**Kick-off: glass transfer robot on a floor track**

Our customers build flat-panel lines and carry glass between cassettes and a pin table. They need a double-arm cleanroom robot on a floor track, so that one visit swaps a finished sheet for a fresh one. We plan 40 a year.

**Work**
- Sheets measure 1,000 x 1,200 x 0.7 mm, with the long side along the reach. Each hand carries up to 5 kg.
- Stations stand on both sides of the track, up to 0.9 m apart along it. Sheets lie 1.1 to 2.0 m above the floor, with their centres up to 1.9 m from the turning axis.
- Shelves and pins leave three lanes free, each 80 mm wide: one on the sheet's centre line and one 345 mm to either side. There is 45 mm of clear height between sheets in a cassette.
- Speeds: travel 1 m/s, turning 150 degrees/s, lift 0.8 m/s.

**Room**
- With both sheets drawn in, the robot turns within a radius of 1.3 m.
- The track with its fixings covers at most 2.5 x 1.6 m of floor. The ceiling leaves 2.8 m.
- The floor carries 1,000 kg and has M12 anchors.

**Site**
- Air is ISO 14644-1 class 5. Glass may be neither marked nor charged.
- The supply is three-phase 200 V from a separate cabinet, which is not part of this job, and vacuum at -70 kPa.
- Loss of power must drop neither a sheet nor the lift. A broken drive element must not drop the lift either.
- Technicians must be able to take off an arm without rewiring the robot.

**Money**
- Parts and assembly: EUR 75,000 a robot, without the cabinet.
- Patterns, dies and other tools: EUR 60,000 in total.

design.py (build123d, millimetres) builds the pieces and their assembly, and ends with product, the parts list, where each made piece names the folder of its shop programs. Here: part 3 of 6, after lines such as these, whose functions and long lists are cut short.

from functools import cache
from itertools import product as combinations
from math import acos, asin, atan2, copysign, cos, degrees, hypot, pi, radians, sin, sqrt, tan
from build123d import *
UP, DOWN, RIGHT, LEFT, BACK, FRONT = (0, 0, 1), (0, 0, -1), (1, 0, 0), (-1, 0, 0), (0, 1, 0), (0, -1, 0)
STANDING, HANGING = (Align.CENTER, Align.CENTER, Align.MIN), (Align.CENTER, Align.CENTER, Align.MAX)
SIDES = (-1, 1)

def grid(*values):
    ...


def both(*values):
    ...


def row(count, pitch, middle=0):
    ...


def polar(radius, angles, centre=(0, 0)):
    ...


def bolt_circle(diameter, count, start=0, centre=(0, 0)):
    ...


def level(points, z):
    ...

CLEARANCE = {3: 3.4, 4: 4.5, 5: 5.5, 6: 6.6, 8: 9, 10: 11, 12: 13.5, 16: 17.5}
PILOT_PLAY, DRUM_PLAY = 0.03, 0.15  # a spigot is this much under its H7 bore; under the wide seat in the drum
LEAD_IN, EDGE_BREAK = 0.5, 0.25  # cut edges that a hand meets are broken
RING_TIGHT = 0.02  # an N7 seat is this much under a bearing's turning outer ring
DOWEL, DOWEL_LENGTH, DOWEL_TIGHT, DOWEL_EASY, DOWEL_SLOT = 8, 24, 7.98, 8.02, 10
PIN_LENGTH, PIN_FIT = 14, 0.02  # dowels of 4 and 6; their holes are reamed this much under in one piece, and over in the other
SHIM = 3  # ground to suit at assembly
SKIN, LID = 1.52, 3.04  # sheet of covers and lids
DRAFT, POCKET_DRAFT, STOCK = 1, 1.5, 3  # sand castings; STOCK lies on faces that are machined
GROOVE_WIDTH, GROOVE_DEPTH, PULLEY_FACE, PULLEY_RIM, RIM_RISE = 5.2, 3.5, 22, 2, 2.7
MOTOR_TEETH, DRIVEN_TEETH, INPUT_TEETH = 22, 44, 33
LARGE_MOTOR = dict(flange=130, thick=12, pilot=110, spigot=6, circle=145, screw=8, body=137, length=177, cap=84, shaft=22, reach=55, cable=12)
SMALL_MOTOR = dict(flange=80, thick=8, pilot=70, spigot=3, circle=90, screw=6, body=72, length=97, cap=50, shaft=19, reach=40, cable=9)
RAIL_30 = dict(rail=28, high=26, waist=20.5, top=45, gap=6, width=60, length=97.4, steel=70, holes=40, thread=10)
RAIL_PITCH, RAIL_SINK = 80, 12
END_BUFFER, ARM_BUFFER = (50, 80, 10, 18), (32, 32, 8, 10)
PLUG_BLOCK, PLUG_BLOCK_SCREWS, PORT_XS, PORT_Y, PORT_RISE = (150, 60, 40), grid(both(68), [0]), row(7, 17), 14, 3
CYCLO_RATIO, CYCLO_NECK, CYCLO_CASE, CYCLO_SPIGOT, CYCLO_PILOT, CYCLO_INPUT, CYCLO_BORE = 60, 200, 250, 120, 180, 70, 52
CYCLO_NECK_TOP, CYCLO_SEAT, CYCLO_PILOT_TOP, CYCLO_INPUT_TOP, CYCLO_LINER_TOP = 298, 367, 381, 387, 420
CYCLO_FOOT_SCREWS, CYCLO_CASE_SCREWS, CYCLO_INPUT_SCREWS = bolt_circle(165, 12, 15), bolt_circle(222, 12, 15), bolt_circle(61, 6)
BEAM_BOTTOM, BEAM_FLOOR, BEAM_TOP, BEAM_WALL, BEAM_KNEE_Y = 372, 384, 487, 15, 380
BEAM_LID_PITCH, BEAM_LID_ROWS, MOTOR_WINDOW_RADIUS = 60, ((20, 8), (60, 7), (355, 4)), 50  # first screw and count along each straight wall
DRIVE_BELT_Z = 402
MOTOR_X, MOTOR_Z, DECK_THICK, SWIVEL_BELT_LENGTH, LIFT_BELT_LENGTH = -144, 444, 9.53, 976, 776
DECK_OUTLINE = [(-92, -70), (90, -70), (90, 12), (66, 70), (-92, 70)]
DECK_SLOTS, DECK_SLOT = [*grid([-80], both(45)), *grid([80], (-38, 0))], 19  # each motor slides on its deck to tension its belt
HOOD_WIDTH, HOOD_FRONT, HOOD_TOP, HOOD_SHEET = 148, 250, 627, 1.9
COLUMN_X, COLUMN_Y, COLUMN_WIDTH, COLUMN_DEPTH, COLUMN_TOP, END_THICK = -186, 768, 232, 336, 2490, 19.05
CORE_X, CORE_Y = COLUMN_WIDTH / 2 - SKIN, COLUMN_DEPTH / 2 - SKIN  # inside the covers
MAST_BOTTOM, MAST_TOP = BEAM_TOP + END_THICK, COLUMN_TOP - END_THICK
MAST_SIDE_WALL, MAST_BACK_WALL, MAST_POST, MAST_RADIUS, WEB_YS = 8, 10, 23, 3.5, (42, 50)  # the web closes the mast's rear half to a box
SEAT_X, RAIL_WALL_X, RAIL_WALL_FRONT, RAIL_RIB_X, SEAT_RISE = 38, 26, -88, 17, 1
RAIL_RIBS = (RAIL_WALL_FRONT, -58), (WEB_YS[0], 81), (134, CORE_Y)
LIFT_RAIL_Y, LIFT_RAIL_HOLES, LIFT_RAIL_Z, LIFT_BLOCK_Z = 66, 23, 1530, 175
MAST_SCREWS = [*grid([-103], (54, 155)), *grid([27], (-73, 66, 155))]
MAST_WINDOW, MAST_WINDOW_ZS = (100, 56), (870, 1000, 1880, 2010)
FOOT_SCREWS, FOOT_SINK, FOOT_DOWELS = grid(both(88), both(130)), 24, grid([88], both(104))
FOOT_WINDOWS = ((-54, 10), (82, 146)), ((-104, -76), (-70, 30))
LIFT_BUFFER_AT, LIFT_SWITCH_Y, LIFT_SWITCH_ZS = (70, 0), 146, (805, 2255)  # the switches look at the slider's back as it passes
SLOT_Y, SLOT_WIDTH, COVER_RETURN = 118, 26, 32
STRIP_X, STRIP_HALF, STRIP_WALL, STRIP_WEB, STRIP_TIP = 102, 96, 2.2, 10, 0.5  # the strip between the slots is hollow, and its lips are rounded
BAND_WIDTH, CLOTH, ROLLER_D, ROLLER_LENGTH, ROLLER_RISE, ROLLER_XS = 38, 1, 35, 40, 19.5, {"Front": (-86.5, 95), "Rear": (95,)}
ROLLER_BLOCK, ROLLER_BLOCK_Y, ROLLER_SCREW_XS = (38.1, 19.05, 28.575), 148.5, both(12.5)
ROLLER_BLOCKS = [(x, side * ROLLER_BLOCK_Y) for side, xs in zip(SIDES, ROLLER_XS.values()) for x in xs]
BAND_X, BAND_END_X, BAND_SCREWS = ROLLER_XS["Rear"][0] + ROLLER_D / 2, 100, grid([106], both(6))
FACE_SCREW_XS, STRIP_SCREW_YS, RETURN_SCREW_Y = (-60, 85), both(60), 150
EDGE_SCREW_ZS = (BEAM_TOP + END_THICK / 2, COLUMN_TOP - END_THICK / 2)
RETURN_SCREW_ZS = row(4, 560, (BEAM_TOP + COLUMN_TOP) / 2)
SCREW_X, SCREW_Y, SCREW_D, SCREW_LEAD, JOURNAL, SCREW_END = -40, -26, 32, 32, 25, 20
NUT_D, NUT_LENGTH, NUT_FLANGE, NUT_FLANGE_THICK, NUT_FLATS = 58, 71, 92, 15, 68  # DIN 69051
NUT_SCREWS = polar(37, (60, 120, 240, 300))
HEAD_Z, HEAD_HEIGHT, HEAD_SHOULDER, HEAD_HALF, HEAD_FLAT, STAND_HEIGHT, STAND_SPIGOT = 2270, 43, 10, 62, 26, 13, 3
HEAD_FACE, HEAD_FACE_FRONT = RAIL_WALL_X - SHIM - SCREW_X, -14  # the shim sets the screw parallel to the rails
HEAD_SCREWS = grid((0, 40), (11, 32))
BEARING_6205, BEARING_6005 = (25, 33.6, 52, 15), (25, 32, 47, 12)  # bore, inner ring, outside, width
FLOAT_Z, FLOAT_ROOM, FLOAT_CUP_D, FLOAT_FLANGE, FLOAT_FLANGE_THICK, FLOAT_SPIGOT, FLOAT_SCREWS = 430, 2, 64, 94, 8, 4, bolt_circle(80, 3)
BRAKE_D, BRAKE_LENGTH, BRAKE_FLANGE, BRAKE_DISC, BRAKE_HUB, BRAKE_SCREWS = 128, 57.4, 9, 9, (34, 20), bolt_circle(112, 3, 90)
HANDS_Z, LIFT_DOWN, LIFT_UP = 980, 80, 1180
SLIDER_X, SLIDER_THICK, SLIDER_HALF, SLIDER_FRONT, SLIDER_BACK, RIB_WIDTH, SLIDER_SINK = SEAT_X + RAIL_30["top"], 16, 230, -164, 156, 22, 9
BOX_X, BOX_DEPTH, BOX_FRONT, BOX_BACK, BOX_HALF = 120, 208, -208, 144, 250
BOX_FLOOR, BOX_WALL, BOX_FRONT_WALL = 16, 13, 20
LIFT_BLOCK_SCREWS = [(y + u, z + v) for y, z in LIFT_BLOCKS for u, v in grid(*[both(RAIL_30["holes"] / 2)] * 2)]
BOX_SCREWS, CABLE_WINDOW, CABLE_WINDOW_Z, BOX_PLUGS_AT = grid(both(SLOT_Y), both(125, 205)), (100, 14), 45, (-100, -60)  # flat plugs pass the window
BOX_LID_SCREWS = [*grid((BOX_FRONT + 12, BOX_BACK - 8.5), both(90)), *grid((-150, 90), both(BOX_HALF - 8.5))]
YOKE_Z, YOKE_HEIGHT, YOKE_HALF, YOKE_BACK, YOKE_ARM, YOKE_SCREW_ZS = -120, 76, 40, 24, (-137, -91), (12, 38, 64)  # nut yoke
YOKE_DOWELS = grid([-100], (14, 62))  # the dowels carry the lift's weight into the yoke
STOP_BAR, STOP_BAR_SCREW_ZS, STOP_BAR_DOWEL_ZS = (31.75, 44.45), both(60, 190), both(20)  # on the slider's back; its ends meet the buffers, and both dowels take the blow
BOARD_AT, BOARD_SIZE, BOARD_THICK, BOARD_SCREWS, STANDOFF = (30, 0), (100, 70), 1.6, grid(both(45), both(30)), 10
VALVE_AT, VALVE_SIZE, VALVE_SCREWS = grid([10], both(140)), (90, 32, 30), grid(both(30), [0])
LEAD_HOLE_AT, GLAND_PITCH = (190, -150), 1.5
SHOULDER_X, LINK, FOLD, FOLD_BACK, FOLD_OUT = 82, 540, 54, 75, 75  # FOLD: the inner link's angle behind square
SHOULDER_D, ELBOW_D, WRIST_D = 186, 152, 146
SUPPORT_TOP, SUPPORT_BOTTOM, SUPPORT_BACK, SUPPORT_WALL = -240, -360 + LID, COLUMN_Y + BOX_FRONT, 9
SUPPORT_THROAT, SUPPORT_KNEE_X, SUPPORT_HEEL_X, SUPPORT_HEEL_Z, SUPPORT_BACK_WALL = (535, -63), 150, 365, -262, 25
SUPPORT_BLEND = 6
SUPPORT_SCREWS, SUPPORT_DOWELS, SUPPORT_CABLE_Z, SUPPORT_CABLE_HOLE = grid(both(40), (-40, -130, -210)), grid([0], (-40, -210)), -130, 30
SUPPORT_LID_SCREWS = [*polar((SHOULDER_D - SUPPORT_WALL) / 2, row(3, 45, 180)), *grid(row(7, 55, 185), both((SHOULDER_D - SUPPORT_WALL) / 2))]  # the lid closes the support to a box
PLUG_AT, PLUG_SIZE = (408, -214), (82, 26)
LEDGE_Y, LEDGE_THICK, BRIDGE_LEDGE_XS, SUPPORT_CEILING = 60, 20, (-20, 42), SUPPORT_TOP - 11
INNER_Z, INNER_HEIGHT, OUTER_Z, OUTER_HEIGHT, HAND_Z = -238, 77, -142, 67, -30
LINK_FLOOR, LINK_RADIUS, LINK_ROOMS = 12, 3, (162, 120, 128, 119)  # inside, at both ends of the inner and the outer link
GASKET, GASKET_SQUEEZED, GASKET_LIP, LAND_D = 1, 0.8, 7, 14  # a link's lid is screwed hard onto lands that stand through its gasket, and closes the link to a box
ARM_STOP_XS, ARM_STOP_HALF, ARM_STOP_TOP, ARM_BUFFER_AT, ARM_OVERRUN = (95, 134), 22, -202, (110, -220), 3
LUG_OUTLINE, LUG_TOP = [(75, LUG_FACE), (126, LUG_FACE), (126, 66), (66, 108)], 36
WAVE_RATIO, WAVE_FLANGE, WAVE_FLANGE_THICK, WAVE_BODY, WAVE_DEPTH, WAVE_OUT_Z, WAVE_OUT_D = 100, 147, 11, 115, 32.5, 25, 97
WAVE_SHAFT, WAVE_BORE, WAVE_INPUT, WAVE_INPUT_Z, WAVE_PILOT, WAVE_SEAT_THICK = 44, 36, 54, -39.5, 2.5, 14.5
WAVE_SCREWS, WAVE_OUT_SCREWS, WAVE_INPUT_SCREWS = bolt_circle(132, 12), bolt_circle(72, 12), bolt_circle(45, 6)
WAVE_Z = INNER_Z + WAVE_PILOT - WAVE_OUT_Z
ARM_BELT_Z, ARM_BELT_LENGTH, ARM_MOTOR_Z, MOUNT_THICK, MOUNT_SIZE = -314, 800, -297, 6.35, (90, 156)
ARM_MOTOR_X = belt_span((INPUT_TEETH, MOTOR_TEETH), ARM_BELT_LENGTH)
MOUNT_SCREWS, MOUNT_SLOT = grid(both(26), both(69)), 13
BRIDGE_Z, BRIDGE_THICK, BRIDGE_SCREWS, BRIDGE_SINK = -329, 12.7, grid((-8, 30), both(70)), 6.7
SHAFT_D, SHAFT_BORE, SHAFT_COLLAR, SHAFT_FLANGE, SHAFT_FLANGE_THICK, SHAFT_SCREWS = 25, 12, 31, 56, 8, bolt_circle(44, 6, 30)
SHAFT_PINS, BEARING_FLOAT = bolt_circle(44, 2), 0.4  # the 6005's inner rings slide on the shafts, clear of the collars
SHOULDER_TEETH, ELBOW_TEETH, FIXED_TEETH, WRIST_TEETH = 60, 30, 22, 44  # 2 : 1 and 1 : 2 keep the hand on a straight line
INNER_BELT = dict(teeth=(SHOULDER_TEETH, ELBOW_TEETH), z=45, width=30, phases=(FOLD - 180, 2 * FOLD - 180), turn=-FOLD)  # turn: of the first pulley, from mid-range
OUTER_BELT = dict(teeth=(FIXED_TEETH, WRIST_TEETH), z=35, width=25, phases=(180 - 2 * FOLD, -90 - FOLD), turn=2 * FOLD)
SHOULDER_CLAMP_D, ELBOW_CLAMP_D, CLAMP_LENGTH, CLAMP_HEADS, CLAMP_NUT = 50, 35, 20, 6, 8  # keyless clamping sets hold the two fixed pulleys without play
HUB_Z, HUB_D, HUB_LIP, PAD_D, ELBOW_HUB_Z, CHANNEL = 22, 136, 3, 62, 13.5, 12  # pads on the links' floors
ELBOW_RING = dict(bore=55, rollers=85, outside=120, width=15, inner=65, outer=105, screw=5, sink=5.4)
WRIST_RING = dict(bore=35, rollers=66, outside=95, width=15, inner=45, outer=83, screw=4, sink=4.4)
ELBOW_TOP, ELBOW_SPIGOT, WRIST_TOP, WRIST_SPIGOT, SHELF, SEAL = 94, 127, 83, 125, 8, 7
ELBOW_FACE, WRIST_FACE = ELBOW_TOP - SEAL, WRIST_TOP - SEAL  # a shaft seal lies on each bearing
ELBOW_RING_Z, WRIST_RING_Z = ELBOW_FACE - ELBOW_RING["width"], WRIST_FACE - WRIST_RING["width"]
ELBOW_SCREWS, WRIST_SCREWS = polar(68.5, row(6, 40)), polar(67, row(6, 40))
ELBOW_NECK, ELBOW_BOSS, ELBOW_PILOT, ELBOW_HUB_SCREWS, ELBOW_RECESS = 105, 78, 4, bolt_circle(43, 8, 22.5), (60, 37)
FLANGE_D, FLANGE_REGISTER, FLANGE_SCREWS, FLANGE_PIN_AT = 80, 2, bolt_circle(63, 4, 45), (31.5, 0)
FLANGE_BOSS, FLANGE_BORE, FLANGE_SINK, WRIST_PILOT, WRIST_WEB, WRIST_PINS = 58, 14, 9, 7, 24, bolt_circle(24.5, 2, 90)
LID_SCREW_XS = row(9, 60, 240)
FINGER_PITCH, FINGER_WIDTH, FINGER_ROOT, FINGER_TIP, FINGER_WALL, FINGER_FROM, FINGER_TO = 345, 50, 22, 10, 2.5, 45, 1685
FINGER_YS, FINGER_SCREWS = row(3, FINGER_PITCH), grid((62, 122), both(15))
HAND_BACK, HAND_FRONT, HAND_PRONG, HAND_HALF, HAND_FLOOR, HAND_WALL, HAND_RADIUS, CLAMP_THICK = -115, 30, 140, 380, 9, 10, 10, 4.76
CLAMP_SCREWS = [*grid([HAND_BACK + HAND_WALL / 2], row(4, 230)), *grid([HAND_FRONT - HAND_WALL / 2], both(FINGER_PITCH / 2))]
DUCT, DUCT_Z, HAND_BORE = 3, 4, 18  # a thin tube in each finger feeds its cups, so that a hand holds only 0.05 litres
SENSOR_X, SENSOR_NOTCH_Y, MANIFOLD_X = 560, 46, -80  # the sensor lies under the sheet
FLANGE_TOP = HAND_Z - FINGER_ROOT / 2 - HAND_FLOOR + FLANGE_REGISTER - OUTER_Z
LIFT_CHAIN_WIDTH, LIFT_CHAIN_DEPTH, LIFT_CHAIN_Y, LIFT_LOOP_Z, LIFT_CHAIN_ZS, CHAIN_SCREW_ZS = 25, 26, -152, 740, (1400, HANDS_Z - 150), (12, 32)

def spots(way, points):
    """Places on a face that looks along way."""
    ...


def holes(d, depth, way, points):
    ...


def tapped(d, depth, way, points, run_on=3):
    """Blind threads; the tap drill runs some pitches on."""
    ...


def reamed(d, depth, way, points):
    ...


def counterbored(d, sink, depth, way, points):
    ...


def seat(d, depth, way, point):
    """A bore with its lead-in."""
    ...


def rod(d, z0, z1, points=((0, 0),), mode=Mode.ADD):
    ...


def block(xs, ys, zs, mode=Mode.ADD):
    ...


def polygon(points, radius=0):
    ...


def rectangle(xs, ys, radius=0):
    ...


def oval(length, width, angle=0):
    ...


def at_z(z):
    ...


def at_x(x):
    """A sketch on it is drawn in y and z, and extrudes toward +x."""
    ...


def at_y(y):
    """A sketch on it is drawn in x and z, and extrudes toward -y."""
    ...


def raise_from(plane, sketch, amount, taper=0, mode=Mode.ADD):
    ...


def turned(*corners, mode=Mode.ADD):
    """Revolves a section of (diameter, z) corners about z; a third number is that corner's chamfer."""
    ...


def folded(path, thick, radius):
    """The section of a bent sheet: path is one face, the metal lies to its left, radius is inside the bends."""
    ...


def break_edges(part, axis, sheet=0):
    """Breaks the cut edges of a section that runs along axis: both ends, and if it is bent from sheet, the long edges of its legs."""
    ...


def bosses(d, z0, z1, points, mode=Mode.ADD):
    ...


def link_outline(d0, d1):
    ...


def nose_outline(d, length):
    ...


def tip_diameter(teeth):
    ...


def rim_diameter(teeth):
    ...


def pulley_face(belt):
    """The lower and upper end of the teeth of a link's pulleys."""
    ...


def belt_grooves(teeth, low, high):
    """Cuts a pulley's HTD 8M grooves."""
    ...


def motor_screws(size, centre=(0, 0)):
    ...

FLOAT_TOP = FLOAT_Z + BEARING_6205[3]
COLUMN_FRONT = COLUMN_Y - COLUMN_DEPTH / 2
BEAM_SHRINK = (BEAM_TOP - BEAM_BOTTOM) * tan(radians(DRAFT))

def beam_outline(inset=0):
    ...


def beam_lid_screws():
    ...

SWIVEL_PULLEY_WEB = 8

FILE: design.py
def make_swivel_pulley():
    z, tip = DRIVE_BELT_Z - CYCLO_INPUT_TOP, tip_diameter(DRIVEN_TEETH)
    low, high, rim = z - PULLEY_FACE / 2, z + PULLEY_FACE / 2, rim_diameter(DRIVEN_TEETH)
    with BuildPart() as part:
        turned((CYCLO_BORE, 0), (CYCLO_INPUT, 0), (CYCLO_INPUT, -2, LEAD_IN), (rim, -2, LEAD_IN), (rim, low), (tip, low), (tip, high, LEAD_IN), (86, high, LEAD_IN), (86, SWIVEL_PULLEY_WEB), (CYCLO_BORE, SWIVEL_PULLEY_WEB))
        belt_grooves(DRIVEN_TEETH, low, high)
        holes(CLEARANCE[5], SWIVEL_PULLEY_WEB, DOWN, level(CYCLO_INPUT_SCREWS, 0))
    return part.part


def make_motor_deck():
    with BuildPart() as part:
        raise_from(Plane.XY, polygon(DECK_OUTLINE, 8), DECK_THICK)
        seat(LARGE_MOTOR["pilot"], DECK_THICK, UP, (0, 0, DECK_THICK))
        holes(8, DECK_THICK, DOWN, level(motor_screws(LARGE_MOTOR), 0))
        for point in DECK_SLOTS:
            raise_from(Plane.XY, Pos(*point) * oval(DECK_SLOT, CLEARANCE[8], 90), DECK_THICK, mode=Mode.SUBTRACT)
    return part.part


def make_beam_lid():
    with BuildPart() as part:
        raise_from(Plane.XY, beam_outline(BEAM_SHRINK), LID)
        split(bisect_by=at_y(COLUMN_FRONT - 0.5), keep=Keep.TOP)
        raise_from(Plane.XY, rectangle(row(2, HOOD_WIDTH - 10, MOTOR_X), (HOOD_FRONT + 5, COLUMN_FRONT - 16), MOTOR_WINDOW_RADIUS), LID, mode=Mode.SUBTRACT)
        chamfer(part.faces().sort_by(Axis.Z)[-1].outer_wire().edges(), EDGE_BREAK)
        holes(CLEARANCE[8], LID, DOWN, level(beam_lid_screws(), 0))
    return part.part


def make_motor_hood():
    half, length, high, bend = HOOD_WIDTH / 2, COLUMN_FRONT - 0.5 - HOOD_FRONT, HOOD_TOP - BEAM_TOP - LID, HOOD_SHEET + 2
    with BuildPart() as part:
        raise_from(at_y(length), folded([(half, 0), (half, high), (-half, high), (-half, 0)], HOOD_SHEET, 2), length - bend - 2)
        raise_from(at_x(bend + 2 - half), folded([(20, high), (0, high), (0, 0)], HOOD_SHEET, 2), HOOD_WIDTH - 2 * bend - 4)
        for side in SIDES:  # the walls close at the corners, below the reliefs
            block((side * half, side * (half - HOOD_SHEET)), (HOOD_SHEET + 0.3, 20), (0, high - bend - 2))
        block(both(half - HOOD_SHEET), (0, HOOD_SHEET), (0, high - bend - 2))
    return part.part


# ================================================================ column
def mast_section(stock=0):
    """An extrusion: a closed box, and in front of it an open bay for the ball screw; posts for screws, and ribs behind the rails."""
    wall = SEAT_X - SEAT_RISE
    with BuildSketch() as section:
        add(rectangle((-CORE_X, MAST_SIDE_WALL - CORE_X), both(CORE_Y)))
        add(rectangle((RAIL_WALL_X, wall), (RAIL_WALL_FRONT, CORE_Y)))
        for ys in (WEB_YS, (CORE_Y - MAST_BACK_WALL, CORE_Y)):
            add(rectangle((-CORE_X, wall), ys))
        for y in (WEB_YS[0], CORE_Y - MAST_POST):
            add(rectangle((-CORE_X, MAST_POST - CORE_X), (y, y + MAST_POST)))
        for ys in RAIL_RIBS:
            add(rectangle((RAIL_RIB_X, wall), ys))
        fillet(section.vertices(), MAST_RADIUS)
        add(rectangle((wall - 1, SEAT_X + stock), both(LIFT_RAIL_Y + RAIL_30["rail"] / 2 + 2)))  # seat of the rails
    return section.sketch


def make_mast():
    with BuildPart() as part:
        raise_from(at_z(MAST_BOTTOM), mast_section(), MAST_TOP - MAST_BOTTOM)
        for z in MAST_WINDOW_ZS:
            raise_from(at_y(CORE_Y), Pos(SCREW_X, z) * oval(*MAST_WINDOW, 90), MAST_BACK_WALL, mode=Mode.SUBTRACT)
        holes(8, SEAT_X - RAIL_RIB_X, RIGHT, grid([SEAT_X], both(LIFT_RAIL_Y), row(LIFT_RAIL_HOLES, RAIL_PITCH, LIFT_RAIL_Z)))
        holes(12, SEAT_X - SEAT_RISE - RAIL_RIB_X, RIGHT, grid([SEAT_X - SEAT_RISE], [LIFT_SWITCH_Y], LIFT_SWITCH_ZS))  # M12 x 1
        holes(CLEARANCE[8], SEAT_X - RAIL_WALL_X, RIGHT, [(SEAT_X, SCREW_Y + y, HEAD_Z + z) for y, z in HEAD_SCREWS])
        holes(5, MAST_SIDE_WALL, LEFT, [(-CORE_X, LIFT_CHAIN_Y, LIFT_CHAIN_ZS[0] + z) for z in CHAIN_SCREW_ZS])
        tapped(10, 26, DOWN, level(MAST_SCREWS, MAST_BOTTOM))
        tapped(10, 26, UP, level(MAST_SCREWS, MAST_TOP))
        tapped(4, 9, LEFT, grid([-CORE_X], both(RETURN_SCREW_Y), RETURN_SCREW_ZS))
    return part.part


def column_end(heads):
    """What foot and cap share: the outline inside the covers, the screws into the mast, and the threads for covers, roller blocks and buffer."""
    raise_from(Plane.XY, rectangle(both(CORE_X), both(CORE_Y), 4), END_THICK)
    for x, half in ((STRIP_X, STRIP_HALF), (COLUMN_WIDTH / 2 - STRIP_WALL, SLOT_Y - SLOT_WIDTH / 2)):  # for the strip and its lips
        raise_from(Plane.XY, rectangle((x, CORE_X + 9), both(half + 1), 1), END_THICK, mode=Mode.SUBTRACT)
    counterbored(10, 11, END_THICK, heads, level(MAST_SCREWS, END_THICK * (heads == UP)))
    holes(END_BUFFER[2], END_THICK, DOWN, [(*LIFT_BUFFER_AT, 0)])
    tapped(6, 13, DOWN if heads == UP else UP, [(x + u, y, END_THICK * (heads == DOWN)) for x, y in ROLLER_BLOCKS for u in ROLLER_SCREW_XS])
    tapped(4, 13, RIGHT, grid([STRIP_X], STRIP_SCREW_YS, [END_THICK / 2]))
    for side in SIDES:
        tapped(4, 10, (0, side, 0), grid(FACE_SCREW_XS, [side * CORE_Y], [END_THICK / 2]))


def make_column_foot():
    with BuildPart() as part:
        column_end(DOWN)
        seat(BEARING_6205[2], END_THICK, DOWN, (SCREW_X, SCREW_Y, 0))
        holes(6, END_THICK, DOWN, [(SCREW_X + x, SCREW_Y + y, 0) for x, y in FLOAT_SCREWS])
        for window in FOOT_WINDOWS:
            raise_from(Plane.XY, rectangle(*window, 10), END_THICK, mode=Mode.SUBTRACT)
        holes(16, END_THICK, DOWN, level(FOOT_SCREWS, 0))
        holes(DOWEL_EASY, END_THICK, DOWN, level(FOOT_DOWELS[:1], 0))
        raise_from(Plane.XY, Pos(*FOOT_DOWELS[1]) * oval(DOWEL_SLOT, DOWEL_EASY, 90), END_THICK, mode=Mode.SUBTRACT)  # the second dowel only keeps it from turning
    return part.part


def make_bearing_cup():
    """The bearing's outer ring slides in it, as screw and mast grow unequally."""
    bore, spigot, flange = BEARING_6205[2], BEARING_6205[2] - PILOT_PLAY, -FLOAT_FLANGE_THICK
    mouth, shoulder = FLOAT_Z - FLOAT_ROOM - BEAM_TOP, FLOAT_TOP + FLOAT_ROOM - BEAM_TOP
    with BuildPart() as part:
        turned((bore, mouth, LEAD_IN), (FLOAT_CUP_D, mouth, LEAD_IN), (FLOAT_CUP_D, flange), (FLOAT_FLANGE, flange, LEAD_IN), (FLOAT_FLANGE, 0, LEAD_IN), (spigot, 0),
               (spigot, FLOAT_SPIGOT, LEAD_IN), (44, FLOAT_SPIGOT, LEAD_IN), (44, shoulder), (bore, shoulder))
        holes(CLEARANCE[6], FLOAT_FLANGE_THICK, UP, level(FLOAT_SCREWS, 0))
    return part.part


def make_column_cap():
    with BuildPart() as part:
        column_end(UP)
    return part.part


COLUMN_MIDDLE, COLUMN_LENGTH = (BEAM_TOP + COLUMN_TOP) / 2, COLUMN_TOP - BEAM_TOP - 1


def make_column_cover(brushed=True):
    x, y, slot = COLUMN_WIDTH / 2, -COLUMN_DEPTH / 2, -SLOT_Y - SLOT_WIDTH / 2
    with BuildPart() as part:
        raise_from(at_z(-COLUMN_LENGTH / 2), folded([(-x, y + COVER_RETURN), (-x, y), (x, y), (x, slot)], SKIN, 2), COLUMN_LENGTH)
        if brushed:
            break_edges(part, Axis.Z, SKIN)
        holes(CLEARANCE[4], SKIN, FRONT, grid(FACE_SCREW_XS, [y], [z - COLUMN_MIDDLE for z in EDGE_SCREW_ZS]))
        holes(CLEARANCE[4], SKIN, LEFT, grid([-x], [-RETURN_SCREW_Y], [z - COLUMN_MIDDLE for z in RETURN_SCREW_ZS]))
    return part.part


def strip_section():
    """An extrusion with a web for each row of screws, and lips that lie over the bands."""
    face, web = COLUMN_WIDTH / 2, STRIP_SCREW_YS[1]
    with BuildSketch() as section:
        add(rectangle((STRIP_X, face), both(STRIP_HALF), 1.2))
        add(rectangle((face - STRIP_WALL, face), both(SLOT_Y - SLOT_WIDTH / 2), STRIP_TIP))
        for ys in (both(web - STRIP_WEB / 2), *(sorted((side * (web + STRIP_WEB / 2), side * (STRIP_HALF - STRIP_WALL))) for side in SIDES)):
            add(rectangle((STRIP_X + STRIP_WALL, face - STRIP_WALL), ys, 2), mode=Mode.SUBTRACT)
    return section.sketch


def make_column_strip():
    with BuildPart() as part:
        raise_from(at_z(-COLUMN_LENGTH / 2), strip_section(), COLUMN_LENGTH)
        break_edges(part, Axis.Z)
        holes(CLEARANCE[4], COLUMN_WIDTH / 2 - STRIP_X, LEFT, grid([STRIP_X], STRIP_SCREW_YS, [z - COLUMN_MIDDLE for z in EDGE_SCREW_ZS]))
    return part.part


def make_roller_block():
    length, thick, high = ROLLER_BLOCK
    with BuildPart() as part:
        Box(length, thick, high, align=STANDING)
        holes(10, thick, FRONT, [(0, -thick / 2, ROLLER_RISE)])
        holes(CLEARANCE[6], high, DOWN, grid(ROLLER_SCREW_XS, [0], [0]))
    return part.part


def make_band_clamp():
    with BuildPart() as part:
        raise_from(Plane.XY, rectangle((BAND_END_X, BAND_X), both(BAND_WIDTH / 2), 1.5), LID)
        holes(CLEARANCE[4], LID, DOWN, level(BAND_SCREWS, 0))
    return part.part


def make_screw_head():
    """Holds the pair of angular contact bearings from which the ball screw hangs."""
    half, flat = HEAD_HALF, HEAD_FLAT
    outline = [(-half, -flat), (-flat, -half), (flat, -half), (2 * flat, -38), (HEAD_FACE, HEAD_FACE_FRONT), (HEAD_FACE, half), (-flat, half), (-half, flat)]
    with BuildPart() as part:
        raise_from(Plane.XY, polygon(outline, 4), HEAD_HEIGHT)
        seat(BEARING_6205[2], HEAD_HEIGHT - HEAD_SHOULDER, UP, (0, 0, HEAD_HEIGHT))
        holes(44, HEAD_SHOULDER, DOWN, [(0, 0, 0)])
        tapped(6, 22, UP, level(BRAKE_SCREWS, HEAD_HEIGHT))
        tapped(8, 22, RIGHT, [(HEAD_FACE, y, z) for y, z in HEAD_SCREWS])
    return part.part


def make_head_shim():
    with BuildPart() as part:
        raise_from(Plane.XY, rectangle((HEAD_FACE_FRONT + 2, HEAD_HALF - 4), (0, HEAD_HEIGHT), 2), SHIM)
        holes(CLEARANCE[8], SHIM, DOWN, level(HEAD_SCREWS, 0))
    return part.part


def make_brake_stand():
    spigot = BEARING_6205[2] - PILOT_PLAY
    with BuildPart() as part:
        turned((44, -STAND_SPIGOT), (spigot, -STAND_SPIGOT, LEAD_IN), (spigot, 0), (BRAKE_D, 0, LEAD_IN), (BRAKE_D, STAND_HEIGHT, LEAD_IN), (44, STAND_HEIGHT, LEAD_IN))
        holes(CLEARANCE[6], STAND_HEIGHT, DOWN, level(BRAKE_SCREWS, 0))
    return part.part


# ================================================================ lift carriage
STOP_BAR_ZS = MAST_BOTTOM + END_BUFFER[1] - HANDS_Z + LIFT_DOWN, MAST_TOP - END_BUFFER[1] - HANDS_Z - LIFT_UP

def make_slider():
    face = SLIDER_X + SLIDER_THICK
    with BuildPart() as part:
        block((SLIDER_X, face), (SLIDER_FRONT, SLIDER_BACK), both(SLIDER_HALF))
        for y in both(SLOT_Y):  # the ribs reach through the slots
            block((face, BOX_X), row(2, RIB_WIDTH, y), both(SLIDER_HALF))
        counterbored(8, SLIDER_SINK, SLIDER_THICK, RIGHT, [(face, y, z) for y, z in LIFT_BLOCK_SCREWS])
        counterbored(10, BOX_X - face, BOX_X - SLIDER_X, RIGHT, [(BOX_X, -SLOT_Y, YOKE_Z + z) for z in YOKE_SCREW_ZS])
        counterbored(10, 10, SLIDER_THICK, RIGHT, grid([face], [0], STOP_BAR_SCREW_ZS))
        holes(DOWEL_EASY, SLIDER_THICK, LEFT, [(SLIDER_X, y, YOKE_Z + z) for y, z in YOKE_DOWELS] + grid([SLIDER_X], [0], STOP_BAR_DOWEL_ZS))
        tapped(8, 22, RIGHT, [(BOX_X, y, z) for y, z in BOX_SCREWS])
        raise_from(at_x(SLIDER_X), Pos(-SLOT_Y, CABLE_WINDOW_Z) * oval(*CABLE_WINDOW, 90), BOX_X - SLIDER_X, mode=Mode.SUBTRACT)
        holes(5, SLIDER_THICK, LEFT, [(SLIDER_X, LIFT_CHAIN_Y, LIFT_CHAIN_ZS[1] - HANDS_Z + z) for z in CHAIN_SCREW_ZS])
        for side in SIDES:
            tapped(4, 10, (0, 0, side), [(x, y + v, side * SLIDER_HALF) for y in both(SLOT_Y) for x, v in BAND_SCREWS])
    return part.part


def make_lift_stop():
    with BuildPart() as part:
        block((SLIDER_X - STOP_BAR[0], SLIDER_X), both(STOP_BAR[1] / 2), STOP_BAR_ZS)
        tapped(10, 21, RIGHT, grid([SLIDER_X], [0], STOP_BAR_SCREW_ZS))
        reamed(DOWEL_TIGHT, DOWEL_LENGTH / 2 + 1, RIGHT, grid([SLIDER_X], [0], STOP_BAR_DOWEL_ZS))
    return part.part


def make_nut_yoke():
    """Reaches round the edge of the rail wall from the slider to the ball nut."""
    (left, right), (front, arm) = row(2, 2 * YOKE_HALF, SCREW_X), YOKE_ARM
    outline = [(left, YOKE_BACK), (left, front + YOKE_HALF), (SCREW_X, front), (SLIDER_X, front), (SLIDER_X, arm), (right, arm), (right, YOKE_BACK)]
    with BuildSketch() as plan:
        add(polygon(outline))
        fillet(plan.vertices().filter_by_position(Axis.X, left - 1, right + 1), 9)
    with BuildPart() as part:
        extrude(plan.sketch, amount=YOKE_HEIGHT, dir=UP)
        seat(NUT_D, YOKE_HEIGHT, DOWN, (SCREW_X, SCREW_Y, 0))
        tapped(8, 18, DOWN, [(SCREW_X + x, SCREW_Y + y, 0) for x, y in NUT_SCREWS])
        tapped(10, 24, RIGHT, grid([SLIDER_X], [-SLOT_Y], YOKE_SCREW_ZS))
        reamed(DOWEL_TIGHT, DOWEL_LENGTH / 2 + 1, RIGHT, [(SLIDER_X, y, z) for y, z in YOKE_DOWELS])
    return part.part


def box_room(reach=0):
    with BuildPart() as part:
        raise_from(at_x(BOX_FLOOR), rectangle((BOX_FRONT + BOX_FRONT_WALL, BOX_BACK - BOX_WALL), both(BOX_HALF - BOX_WALL), 6), BOX_DEPTH - BOX_FLOOR + reach)
        fillet(part.faces().sort_by(Axis.X)[0].edges(), 4)
    return part.part


def box_body():
    with BuildPart() as part:
        raise_from(at_x(-STOCK), rectangle((BOX_FRONT - STOCK - 2.8, BOX_BACK), both(BOX_HALF), 8), BOX_DEPTH + 2 * STOCK, DRAFT)
    return part.part


def support_bolts(points):
    """Where the holes of both arm supports lie on the front wall of the lift box."""
    return [(SHOULDER_X - COLUMN_X - BOX_X + y, BOX_FRONT, side * z) for y, z in points for side in SIDES]


def make_lift_box():
    with BuildPart() as part:
        add(box_body())
        block((0, BOX_DEPTH), (BOX_FRONT, BOX_BACK + 1), both(BOX_HALF + 1), Mode.INTERSECT)  # back, rim and front are milled
        add(box_room(), mode=Mode.SUBTRACT)
        holes(CLEARANCE[8], BOX_FLOOR, LEFT, [(0, y, z) for y, z in BOX_SCREWS])
        raise_from(at_x(0), Pos(-SLOT_Y, CABLE_WINDOW_Z) * oval(*(v + 4 for v in CABLE_WINDOW), 90), BOX_FLOOR, mode=Mode.SUBTRACT)
        holes(5, BOX_FLOOR, LEFT, [(0, BOX_PLUGS_AT[0] + y, BOX_PLUGS_AT[1] + z) for y, z in PLUG_BLOCK_SCREWS])
        holes(CLEARANCE[10], BOX_FRONT_WALL, FRONT, support_bolts(SUPPORT_SCREWS))
        holes(DOWEL_EASY, BOX_FRONT_WALL, FRONT, support_bolts(SUPPORT_DOWELS))
        holes(SUPPORT_CABLE_HOLE, BOX_FRONT_WALL, FRONT, support_bolts([(0, SUPPORT_CABLE_Z)]))
        holes(12, BOX_WALL, UP, [(*LEAD_HOLE_AT, BOX_WALL - BOX_HALF)])  # M12 x 1.5
        tapped(4, 9, RIGHT, [(BOX_DEPTH, y, z) for y, z in BOX_LID_SCREWS])
        holes(3, BOX_FLOOR, LEFT, [(0, BOARD_AT[0] + y, BOARD_AT[1] + z) for y, z in BOARD_SCREWS])
        holes(4, BOX_FLOOR, LEFT, [(0, y + u, z + v) for y, z in VALVE_AT for u, v in VALVE_SCREWS])
    return part.part


def make_box_lid():
    lean = (BOX_DEPTH + STOCK) * tan(radians(DRAFT))
    with BuildPart() as part:
        raise_from(at_x(0), rectangle((BOX_FRONT + 0.5, BOX_BACK - lean), both(BOX_HALF - lean), 4), LID)
        holes(CLEARANCE[4], LID, LEFT, [(0, y, z) for y, z in BOX_LID_SCREWS])
    return part.part


def make_valve_board():
    with BuildPart() as part:
        Box(*BOARD_SIZE, BOARD_THICK, align=STANDING)
        holes(3.2, BOARD_THICK, DOWN, level(BOARD_SCREWS, 0))
    return part.part


# ================================================================ arm support; x points at the column
@cache
def support_body():
    """As cast, parted on its middle plane."""
    half, stock = SHOULDER_D / 2, STOCK + 1.5
    slope = (SUPPORT_HEEL_Z - SUPPORT_BOTTOM) / (SUPPORT_BACK - SUPPORT_HEEL_X)
    side = [(-half - 5, SUPPORT_TOP), (-half - 5, SUPPORT_BOTTOM - stock), (SUPPORT_HEEL_X - stock / slope, SUPPORT_BOTTOM - stock), (SUPPORT_BACK + stock, SUPPORT_HEEL_Z + stock * slope),
            (SUPPORT_BACK + stock, stock), (SUPPORT_THROAT[0], stock), SUPPORT_THROAT, (SUPPORT_KNEE_X, SUPPORT_TOP)]
    with BuildSketch() as profile:
        add(polygon(side))
        fillet([profile.vertices().sort_by_distance(p)[0] for p in side[-2:]], 30)
    with BuildPart() as part:
        for way in SIDES:
            raise_from(Plane.XZ, profile.sketch, way * half, DRAFT)
        rims = [edge for face in part.faces().filter_by(Axis.Y) for edge in face.edges()]
        fillet([edge for edge in rims if -half < edge.center().X < SUPPORT_BACK and SUPPORT_BOTTOM < edge.center().Z < 0], SUPPORT_BLEND)
        for way in SIDES:
            raise_from(Plane.XZ, rectangle(ARM_STOP_XS, (SUPPORT_TOP - 8, ARM_STOP_TOP), 4), way * ARM_STOP_HALF, DRAFT)
        raise_from(at_z(10), nose_outline(SHOULDER_D, SUPPORT_BACK + 10), SUPPORT_BOTTOM - 20, mode=Mode.INTERSECT)
    return part.part


def support_room(stock=0, reach=0):
    half, back, seat_z = SHOULDER_D / 2 - SUPPORT_WALL, SUPPORT_BACK - SUPPORT_BACK_WALL, WAVE_Z - WAVE_SEAT_THICK
    low, mouth = SUPPORT_BOTTOM - 6 - reach, SUPPORT_HEEL_X - 11
    side = [(-half - 5, seat_z), (-half - 5, low), (mouth, low), (mouth, SUPPORT_BOTTOM + 7), (back, SUPPORT_HEEL_Z), (back, SUPPORT_THROAT[1] - 12),
            (SUPPORT_KNEE_X + 2, SUPPORT_CEILING), (half + 16, SUPPORT_CEILING), (half, seat_z)]
    with BuildSketch() as profile:
        add(polygon(side))
        fillet([profile.vertices().sort_by_distance(p)[0] for p in side[3:]], 6)
    with BuildPart() as part:
        raise_from(at_y(half), profile.sketch, 2 * half)
        fillet([edge for face in part.faces().filter_by(Axis.Y) for edge in face.edges()], 3)
        raise_from(at_z(0), nose_outline(2 * half, SUPPORT_BACK), low, mode=Mode.INTERSECT)
        for way in SIDES:  # ledges for the bridge and the motor mount
            for xs, z in ((BRIDGE_LEDGE_XS, BRIDGE_Z), (row(2, 76, ARM_MOTOR_X), ARM_MOTOR_Z)):
                raise_from(at_y(way * LEDGE_Y), rectangle(xs, (z - stock, z + LEDGE_THICK)), -way * 30, mode=Mode.SUBTRACT)
    return part.part


def plug_windows():
    """Hand holes to the motor plug, in both side walls."""
    with BuildPart() as part:
        for way in SIDES:
            raise_from(at_y(way * SHOULDER_D / 2), Pos(*PLUG_AT) * oval(*PLUG_SIZE, 90), way * (SUPPORT_WALL + 1))
    return part.part


def make_arm_support():
    with BuildPart() as part:
        add(support_body())
        block((-SHOULDER_D, SUPPORT_BACK), both(SHOULDER_D), (SUPPORT_BOTTOM, 0), Mode.INTERSECT)  # rim, back and joint face are milled
        add(support_room(), mode=Mode.SUBTRACT)
        add(plug_windows(), mode=Mode.SUBTRACT)
        holes(WAVE_FLANGE + 3, SUPPORT_TOP - WAVE_Z, UP, [(0, 0, SUPPORT_TOP)])
        seat(WAVE_BODY, WAVE_SEAT_THICK, UP, (0, 0, WAVE_Z))
        holes(5, WAVE_SEAT_THICK, UP, level(WAVE_SCREWS, WAVE_Z))
        holes(6, LEDGE_THICK, DOWN, level(BRIDGE_SCREWS, BRIDGE_Z) + [(ARM_MOTOR_X + x, y, ARM_MOTOR_Z) for x, y in MOUNT_SCREWS])
        tapped(4, 9, DOWN, level(SUPPORT_LID_SCREWS, SUPPORT_BOTTOM))
        holes(10, SUPPORT_BACK_WALL, RIGHT, [(SUPPORT_BACK, y, z) for y, z in SUPPORT_SCREWS if z < SUPPORT_THROAT[1]])
        tapped(10, 17.5, RIGHT, [(SUPPORT_BACK, y, z) for y, z in SUPPORT_SCREWS if z > SUPPORT_THROAT[1]], run_on=2)
        for side in SIDES:
            tapped(ARM_BUFFER[2], ARM_BUFFER[3] + 2, (0, side, 0), [(ARM_BUFFER_AT[0], side * ARM_STOP_HALF, ARM_BUFFER_AT[1])])
        reamed(DOWEL_TIGHT, DOWEL_LENGTH / 2 + 1, RIGHT, [(SUPPORT_BACK, y, z) for y, z in SUPPORT_DOWELS])
        holes(SUPPORT_CABLE_HOLE, SUPPORT_BACK_WALL, RIGHT, [(SUPPORT_BACK, 0, SUPPORT_CABLE_Z)])
    return part.part


def make_support_lid():
    with BuildPart() as part:
        raise_from(Plane.XY, nose_outline(SHOULDER_D, SUPPORT_HEEL_X - 3), LID)
        fillet(part.edges().filter_by(Axis.Z).group_by(Axis.X)[-1], 3)
        holes(CLEARANCE[4], LID, DOWN, level(SUPPORT_LID_SCREWS, 0))
    return part.part


def make_motor_mount():
    with BuildPart() as part:
        raise_from(Plane.XY, rectangle(*(both(v / 2) for v in MOUNT_SIZE), 5), -MOUNT_THICK)
        seat(SMALL_MOTOR["pilot"], MOUNT_THICK, UP, (0, 0, 0))
        holes(6, MOUNT_THICK, UP, level(motor_screws(SMALL_MOTOR), 0))
        for point in MOUNT_SCREWS:  # slots to tension the belt
            raise_from(Plane.XY, Pos(*point) * oval(MOUNT_SLOT, CLEARANCE[6]), -MOUNT_THICK, mode=Mode.SUBTRACT)
    return part.part


def make_bridge():
    """Holds the fixed shoulder shaft under the reducer."""
    with BuildSketch() as plan:
        add(rectangle((-19, 41), both(79), 6))
        Circle(33)
    with BuildPart() as part:
        raise_from(Plane.XY, plan.sketch, -BRIDGE_THICK)
        seat(SHAFT_D, BRIDGE_THICK, UP, (0, 0, 0))
        counterbored(6, BRIDGE_SINK, BRIDGE_THICK, DOWN, level(SHAFT_SCREWS, -BRIDGE_THICK))
        holes(CLEARANCE[6], BRIDGE_THICK, UP, level(BRIDGE_SCREWS, 0))
        holes(6 + PIN_FIT, BRIDGE_THICK, UP, level(SHAFT_PINS, 0))
    return part.part


INPUT_WEB, HUB_SINK = 6, 1.5


def make_input_pulley():
    z, tip, rim = ARM_BELT_Z - WAVE_Z - WAVE_INPUT_Z, tip_diameter(INPUT_TEETH), rim_diameter(INPUT_TEETH)
    low, high = z - PULLEY_FACE / 2, z + PULLEY_FACE / 2
    with BuildPart() as part:
        turned((WAVE_BORE, -INPUT_WEB), (60, -INPUT_WEB), (60, low, LEAD_IN), (tip, low, LEAD_IN), (tip, high), (rim, high), (rim, 3, LEAD_IN), (WAVE_INPUT, 3, LEAD_IN), (WAVE_INPUT, 0), (WAVE_BORE, 0))
        belt_grooves(INPUT_TEETH, low, high)
        holes(CLEARANCE[4], INPUT_WEB, UP, level(WAVE_INPUT_SCREWS, 0))
    return part.part


# Heights on the two fixed shafts, from their flanges: of the ball bearing, and of the link in which the pulley stands
SHOULDER_SHAFT = dict(bearing=INNER_Z + HUB_Z - HUB_LIP - BEARING_6005[3] - BRIDGE_Z, link=INNER_Z - BRIDGE_Z, belt=INNER_BELT, tip=-3, spigot=10)
ELBOW_SHAFT = dict(bearing=ELBOW_RECESS[1] - HUB_Z, link=OUTER_Z - INNER_Z - HUB_Z, belt=OUTER_BELT, tip=CLAMP_NUT, spigot=3)
SLEEVE_D = 30


def sleeve_level(size):
    return size["bearing"] + BEARING_6005[3]


def sleeve_length(size):
    return size["link"] + pulley_face(size["belt"])[0] - PULLEY_RIM - sleeve_level(size)


def fixed_shaft(size, screw_hole):
    top, collar, d = size["link"] + pulley_face(size["belt"])[1] + size["tip"], size["bearing"] - BEARING_FLOAT, SHAFT_D - PILOT_PLAY
    turned((SHAFT_BORE, -size["spigot"], 1.5), (d, -size["spigot"], LEAD_IN), (d, 0), (SHAFT_FLANGE, 0, LEAD_IN), (SHAFT_FLANGE, SHAFT_FLANGE_THICK, LEAD_IN), (SHAFT_COLLAR, SHAFT_FLANGE_THICK),
           (SHAFT_COLLAR, collar), (d, collar), (d, top, LEAD_IN), (SHAFT_BORE, top, 1.5))
    holes(screw_hole, SHAFT_FLANGE_THICK, DOWN, level(SHAFT_SCREWS, 0))


def make_shoulder_shaft():
    with BuildPart() as part:
        fixed_shaft(SHOULDER_SHAFT, 6)
        holes(6 - PIN_FIT, SHAFT_FLANGE_THICK, DOWN, level(SHAFT_PINS, 0))
    return part.part


def make_elbow_shaft():
    with BuildPart() as part:
        fixed_shaft(ELBOW_SHAFT, CLEARANCE[5])
    return part.part


def sleeve(length):
    """Lies on a bearing's inner ring; the pulley is set down on it before it is clamped."""
    with BuildPart() as part:
        turned((SHAFT_D + 0.2, 0, 0.3), (SLEEVE_D, 0, 0.3), (SLEEVE_D, length, 0.3), (SHAFT_D + 0.2, length, 0.3))
    return part.part


def make_shoulder_sleeve():
    return sleeve(sleeve_length(SHOULDER_SHAFT))


def make_elbow_sleeve():
    return sleeve(sleeve_length(ELBOW_SHAFT))


# ================================================================ links; x runs from joint to joint
def link_tub(d0, d1, rooms, height):
    with BuildPart() as pocket:
        raise_from(at_z(LINK_FLOOR), link_outline(*rooms), height - LINK_FLOOR + 1, -POCKET_DRAFT)
        fillet(pocket.faces().sort_by(Axis.Z)[0].edges(), 4)
    with BuildPart() as part:
        raise_from(Plane.XY, link_outline(d0, d1), height, DRAFT)
        fillet(part.faces().sort_by(Axis.Z)[0].edges(), LINK_RADIUS)
        add(pocket.part, mode=Mode.SUBTRACT)
    return part.part


def rim(d, height):
    """A link's diameter at its rim."""
    return round(d - 2 * height * tan(radians(DRAFT)), 1)


def lid_screws(d0, d1, rooms):
    middle = lambda f: ((d0 + rooms[0]) * (1 - f) + (d1 + rooms[1]) * f) / 4
    return [*polar(middle(0), (135, 225)), *((x, side * middle(x / LINK)) for x in LID_SCREW_XS for side in SIDES)]


INNER_LID_SCREWS, OUTER_LID_SCREWS = lid_screws(SHOULDER_D, ELBOW_D, LINK_ROOMS[:2]), lid_screws(ELBOW_D, WRIST_D, LINK_ROOMS[2:])


def far_end(points):
    return [(LINK + x, y) for x, y in points]


def gasket_bed(d0, d1, height, screws):
    """Sinks a link's rim, but for a land round each screw of the lid."""
    with BuildSketch() as bed:
        add(link_outline(d0, d1))
        with Locations(*screws):
            Circle(LAND_D / 2, mode=Mode.SUBTRACT)
    raise_from(at_z(height), bed.sketch, GASKET_SQUEEZED, mode=Mode.SUBTRACT)


def inner_casting(stock=0):
    with BuildPart() as lug:
        raise_from(at_z(LINK_RADIUS), Rot(0, 0, FOLD_BACK + ARM_OVERRUN - 180) * polygon(LUG_OUTLINE, 3), LUG_TOP - LINK_RADIUS, DRAFT)
    with BuildPart() as part:
        add(link_tub(SHOULDER_D, ELBOW_D, LINK_ROOMS[:2], INNER_HEIGHT + GASKET_SQUEEZED + stock))
        add(lug.part)
        mirror(lug.part, Plane.XZ)
        bosses(HUB_D, LINK_FLOOR, HUB_Z + stock, [(0, 0)])
        bosses(PAD_D, LINK_FLOOR, HUB_Z + stock, [(LINK, 0)])
    return part.part


def make_inner_link():
    with BuildPart() as part:
        add(inner_casting())
        gasket_bed(SHOULDER_D, ELBOW_D, INNER_HEIGHT, INNER_LID_SCREWS)
        seat(WAVE_OUT_D, WAVE_PILOT, DOWN, (0, 0, 0))
        seat(BEARING_6005[2] - RING_TIGHT, HUB_Z - HUB_LIP - WAVE_PILOT, DOWN, (0, 0, WAVE_PILOT))
        holes(41, HUB_Z, UP, [(0, 0, HUB_Z)])
        counterbored(5, HUB_SINK, HUB_Z, UP, level(WAVE_OUT_SCREWS, HUB_Z))
        seat(ELBOW_SPIGOT, INNER_HEIGHT - ELBOW_RING_Z + SHELF + 1, UP, (LINK, 0, INNER_HEIGHT))
        seat(SHAFT_D, ELBOW_SHAFT["spigot"] + 1, UP, (LINK, 0, HUB_Z))
        raise_from(at_z(HUB_Z), Pos(LINK - PAD_D / 3, 0) * oval(2 * PAD_D / 3 + CHANNEL, CHANNEL), -CHANNEL, mode=Mode.SUBTRACT)  # tube and lead pass under the shaft
        tapped(5, 14, UP, level(far_end(SHAFT_SCREWS), HUB_Z))
        tapped(5, 15, UP, level(far_end(ELBOW_SCREWS), INNER_HEIGHT))
        tapped(4, 10, UP, level(INNER_LID_SCREWS, INNER_HEIGHT + GASKET_SQUEEZED))
    return part.part


ELBOW_GAP = OUTER_Z - INNER_Z - ELBOW_FACE


def outer_casting(stock=0):
    with BuildPart() as part:
        add(link_tub(ELBOW_D, WRIST_D, LINK_ROOMS[2:], OUTER_HEIGHT + GASKET_SQUEEZED + stock))
        bosses(ELBOW_BOSS + 4, LINK_FLOOR, ELBOW_HUB_Z + stock, [(0, 0)])
    return part.part


def make_outer_link():
    with BuildPart() as part:
        add(outer_casting())
        gasket_bed(ELBOW_D, WRIST_D, OUTER_HEIGHT, OUTER_LID_SCREWS)
        turned((0, 0), (0, -ELBOW_GAP), (ELBOW_BOSS, -ELBOW_GAP), (ELBOW_BOSS, 1 - ELBOW_GAP), (ELBOW_NECK, 1 - ELBOW_GAP, LEAD_IN), (ELBOW_NECK, 0))  # the seal runs on this neck
        seat(ELBOW_RING["bore"], ELBOW_PILOT, DOWN, (0, 0, -ELBOW_GAP))
        holes(SLEEVE_D + 2, ELBOW_HUB_Z + ELBOW_GAP, UP, [(0, 0, ELBOW_HUB_Z)])
        holes(CLEARANCE[5], ELBOW_HUB_Z + ELBOW_GAP, UP, level(bolt_circle(ELBOW_RING["inner"], 8) + ELBOW_HUB_SCREWS, ELBOW_HUB_Z))
        seat(WRIST_SPIGOT, OUTER_HEIGHT - WRIST_RING_Z + SHELF + 1, UP, (LINK, 0, OUTER_HEIGHT))
        tapped(4, 13, UP, level(far_end(WRIST_SCREWS), OUTER_HEIGHT))
        tapped(4, 10, UP, level(OUTER_LID_SCREWS, OUTER_HEIGHT + GASKET_SQUEEZED))
    return part.part


def link_lid(d0, d1, height, screws):
    with BuildPart() as part:
        raise_from(Plane.XY, link_outline(rim(d0, height), rim(d1, height)), LID)
        rod(rim(d1, height) + 1, 0, LID, [(LINK, 0)], Mode.SUBTRACT)
        split(bisect_by=at_x(LINK - 26), keep=Keep.BOTTOM)
        holes(CLEARANCE[4], LID, DOWN, level(screws, 0))
    return part.part


def make_inner_lid():
    return link_lid(SHOULDER_D, ELBOW_D, INNER_HEIGHT, INNER_LID_SCREWS)


def make_outer_lid():
    return link_lid(ELBOW_D, WRIST_D, OUTER_HEIGHT, OUTER_LID_SCREWS)


def link_gasket(d0, d1, rooms, height, screws):
    """A frame on the link's rim; its far end closes the gap between lid and bearing housing."""
    with BuildSketch() as window:
        add(link_outline(*(round(d + 2 * (height - LINK_FLOOR) * tan(radians(POCKET_DRAFT)), 1) - 2 * GASKET_LIP for d in rooms)))
        with Locations((LINK, 0)):
            Circle(rim(d1, height) / 2 + 10, mode=Mode.SUBTRACT)
    with BuildPart() as part:
        raise_from(Plane.XY, link_outline(rim(d0, height), rim(d1, height)), GASKET)
        rod(rim(d1, height), 0, GASKET, [(LINK, 0)], Mode.SUBTRACT)
        split(bisect_by=at_x(LINK - 26), keep=Keep.BOTTOM)
        extrude(window.sketch, amount=GASKET, dir=UP, mode=Mode.SUBTRACT)
        holes(LAND_D + 0.5, GASKET, DOWN, level(screws, 0))
    return part.part


def make_inner_gasket():
    return link_gasket(SHOULDER_D, ELBOW_D, LINK_ROOMS[:2], INNER_HEIGHT, INNER_LID_SCREWS)


def make_outer_gasket():
    return link_gasket(ELBOW_D, WRIST_D, LINK_ROOMS[2:], OUTER_HEIGHT, OUTER_LID_SCREWS)


def bearing_housing(ring, outside, spigot, rim_z, top):
    """Sits on a link's rim and holds the outer ring of a crossed roller bearing, and the seal above it."""
    shelf, spigot = top - SEAL - ring["width"], spigot - PILOT_PLAY
    turned((ring["rollers"] + 7, shelf - SHELF, LEAD_IN), (spigot, shelf - SHELF, LEAD_IN), (spigot, rim_z), (outside, rim_z), (outside, top, 1), (ring["outside"], top, LEAD_IN), (ring["outside"], shelf), (ring["rollers"] + 7, shelf))
    holes(ring["screw"], SHELF, UP, level(bolt_circle(ring["outer"], 8), shelf))


def make_elbow_housing():
    with BuildPart() as part:
        bearing_housing(ELBOW_RING, rim(ELBOW_D, INNER_HEIGHT), ELBOW_SPIGOT, INNER_HEIGHT, ELBOW_TOP)
        counterbored(5, 6, ELBOW_TOP - INNER_HEIGHT, UP, level(ELBOW_SCREWS, ELBOW_TOP))
    return part.part


def make_wrist_housing():
    with BuildPart() as part:
        bearing_housing(WRIST_RING, rim(WRIST_D, OUTER_HEIGHT), WRIST_SPIGOT, OUTER_HEIGHT, WRIST_TOP)
        holes(CLEARANCE[4], WRIST_TOP - OUTER_HEIGHT, UP, level(WRIST_SCREWS, WRIST_TOP))
    return part.part


def clamped_pulley(belt, clamp, depth):
    """Stands still on a fixed shaft, held by the clamping set in its recess; its rim lies below the belt."""
    (low, high), teeth = pulley_face(belt), belt["teeth"][0]
    tip, edge = tip_diameter(teeth), rim_diameter(teeth)
    turned((SHAFT_D, low - PULLEY_RIM, LEAD_IN), (edge, low - PULLEY_RIM, LEAD_IN), (edge, low), (tip, low), (tip, high, LEAD_IN), (clamp, high, LEAD_IN), (clamp, high - depth), (SHAFT_D, high - depth))
    belt_grooves(teeth, low, high)


def make_shoulder_pulley():
    low, high = pulley_face(INNER_BELT)
    with BuildPart() as part:
        clamped_pulley(INNER_BELT, SHOULDER_CLAMP_D, CLAMP_LENGTH + CLAMP_HEADS)
        holes(22, high - low + PULLEY_RIM, UP, level(bolt_circle(104, 8, 22.5), high))
    return part.part


def make_fixed_pulley():
    with BuildPart() as part:
        clamped_pulley(OUTER_BELT, ELBOW_CLAMP_D, CLAMP_LENGTH)
    return part.part


def make_elbow_pulley():
    """Its hub centres the outer link in the bearing's inner ring, and turns it."""
    (low, high), top, (recess, mouth) = pulley_face(INNER_BELT), ELBOW_FACE + ELBOW_PILOT, ELBOW_RECESS
    tip, edge, hub = tip_diameter(ELBOW_TEETH), rim_diameter(ELBOW_TEETH), ELBOW_RING["bore"] - PILOT_PLAY
    bore, shoulder = BEARING_6005[2] - RING_TIGHT, mouth + BEARING_6005[3]
    with BuildPart() as part:
        turned((recess, low, LEAD_IN), (tip, low, LEAD_IN), (tip, high), (edge, high), (edge, high + PULLEY_RIM, LEAD_IN), (hub, high + PULLEY_RIM), (hub, top, LEAD_IN),
               (SLEEVE_D + 2, top), (SLEEVE_D + 2, shoulder + 2), (41, shoulder + 2), (41, shoulder), (bore, shoulder), (bore, mouth, LEAD_IN), (recess, mouth))
        belt_grooves(ELBOW_TEETH, low, high)
        tapped(5, 14, UP, level(ELBOW_HUB_SCREWS, top))
    return part.part


def make_wrist_pulley():
    (low, high), tip, edge = pulley_face(OUTER_BELT), tip_diameter(WRIST_TEETH), rim_diameter(WRIST_TEETH)
    spigot, rim_z, web, top = WRIST_RING["bore"] - PILOT_PLAY, high + PULLEY_RIM, WRIST_RING_Z - WRIST_WEB, WRIST_RING_Z + WRIST_PILOT
    with BuildPart() as part:
        turned((FLANGE_BORE, web, 1.5), (88, web), (88, low, LEAD_IN), (tip, low, LEAD_IN), (tip, high), (edge, high), (edge, rim_z, LEAD_IN), (FLANGE_BOSS, rim_z),
               (FLANGE_BOSS, WRIST_RING_Z), (spigot, WRIST_RING_Z), (spigot, top, LEAD_IN), (FLANGE_BORE, top))
        belt_grooves(WRIST_TEETH, low, high)
        holes(CLEARANCE[4], WRIST_WEB, DOWN, level(bolt_circle(WRIST_RING["inner"], 8), web))
        reamed(4 - PIN_FIT, PIN_LENGTH / 2 + 1, UP, level(WRIST_PINS, top))
    return part.part


def make_wrist_flange():
    spigot, d, bottom = WRIST_RING["bore"] - PILOT_PLAY, FLANGE_D - PILOT_PLAY, WRIST_FACE - WRIST_PILOT
    with BuildPart() as part:
        turned((FLANGE_BORE, bottom), (spigot, bottom, LEAD_IN), (spigot, WRIST_FACE), (FLANGE_BOSS, WRIST_FACE), (FLANGE_BOSS, WRIST_FACE + 1), (d, WRIST_FACE + 1, LEAD_IN),
               (d, FLANGE_TOP, LEAD_IN), (FLANGE_BORE, FLANGE_TOP, 1.5))
        counterbored(4, FLANGE_SINK, FLANGE_TOP - WRIST_FACE, UP, level(bolt_circle(WRIST_RING["inner"], 8), FLANGE_TOP))
        holes(6, FLANGE_TOP - WRIST_FACE, UP, level(FLANGE_SCREWS, FLANGE_TOP))
        reamed(6 - PIN_FIT, PIN_LENGTH / 2 + 1, UP, [(*FLANGE_PIN_AT, FLANGE_TOP)])
        reamed(4 + PIN_FIT, PIN_LENGTH / 2 + 1, DOWN, level(WRIST_PINS, bottom))
    return part.part


# ================================================================ hand
HAND_TOP, HAND_BOTTOM = FINGER_ROOT / 2, -FINGER_ROOT / 2 - HAND_FLOOR
HAND_FINGER_SCREWS = [(x, y + v) for y in FINGER_YS for x, v in FINGER_SCREWS]


def hand_outline(inset=0, reach=0):
    """A cross bar with a prong for each finger."""
    with BuildSketch() as plan:
        add(rectangle((HAND_BACK + inset, HAND_FRONT - inset), both(HAND_HALF - inset + 0.1)))
        for y in FINGER_YS:
            add(rectangle((0, HAND_PRONG + reach), row(2, 2 * (HAND_HALF - FINGER_PITCH - inset + 0.1), y)))
        fillet(plan.vertices(), HAND_RADIUS + (2 if inset else -1))
    return plan.sketch


def make_hand_bracket():
    with BuildPart() as part:
        raise_from(at_z(HAND_BOTTOM), hand_outline(), HAND_TOP - HAND_BOTTOM)
        raise_from(at_z(-HAND_TOP), hand_outline(HAND_WALL, 20), FINGER_ROOT, mode=Mode.SUBTRACT)
        seat(FLANGE_D, FLANGE_REGISTER, DOWN, (0, 0, HAND_BOTTOM))
        holes(HAND_BORE, HAND_FLOOR, DOWN, [(0, 0, HAND_BOTTOM)])
        holes(6 + PIN_FIT, HAND_FLOOR, DOWN, [(*FLANGE_PIN_AT, HAND_BOTTOM)])
        holes(CLEARANCE[6], HAND_FLOOR, DOWN, level(FLANGE_SCREWS, HAND_BOTTOM))
        holes(5, HAND_FLOOR, DOWN, level(HAND_FINGER_SCREWS, HAND_BOTTOM))
        holes(4, HAND_FLOOR, DOWN, grid([MANIFOLD_X - 4], both(12), [HAND_BOTTOM]))
        tapped(4, 10, UP, level(CLAMP_SCREWS, HAND_TOP))
        holes(5.5, HAND_WALL, RIGHT, grid([HAND_FRONT], both(SENSOR_NOTCH_Y + 4), [0]))
    return part.part


def make_finger_clamp():
    with BuildPart() as part:
        raise_from(Plane.XY, hand_outline(), CLAMP_THICK)
        holes(CLEARANCE[5], CLAMP_THICK, DOWN, level(HAND_FINGER_SCREWS, 0))
        holes(CLEARANCE[4], CLAMP_THICK, DOWN, level(CLAMP_SCREWS, 0))
    return part.part


# ================================================================ places: lists of (body, location)
def moved(frames, *shifts):
    return [(body, place * shift) for body, place in frames for shift in shifts]


def at(frames, way, points):
    return moved(frames, *spots(way, points))


def lifted(frames, z, points=((0, 0),)):
    return moved(frames, *(Pos(x, y, z) for x, y in points))


def facing(frames, point, way, along):
    """Turned so that z looks along way, and x along along."""
    return moved(frames, Location(Plane(point, x_dir=along, z_dir=way)))


def borne_by(body, frames):
    return [(body, place) for _, place in frames]


HALF_TURN, TURNED_OVER = Rot(0, 0, 180), Rot(180, 0, 0)
ARMS = {"lower": Rot(), "upper": TURNED_OVER}


def upright(frames):
    """Of a place in both arms: the upper one, turned back."""
    return frames[:1] + moved(frames[1:], TURNED_OVER)
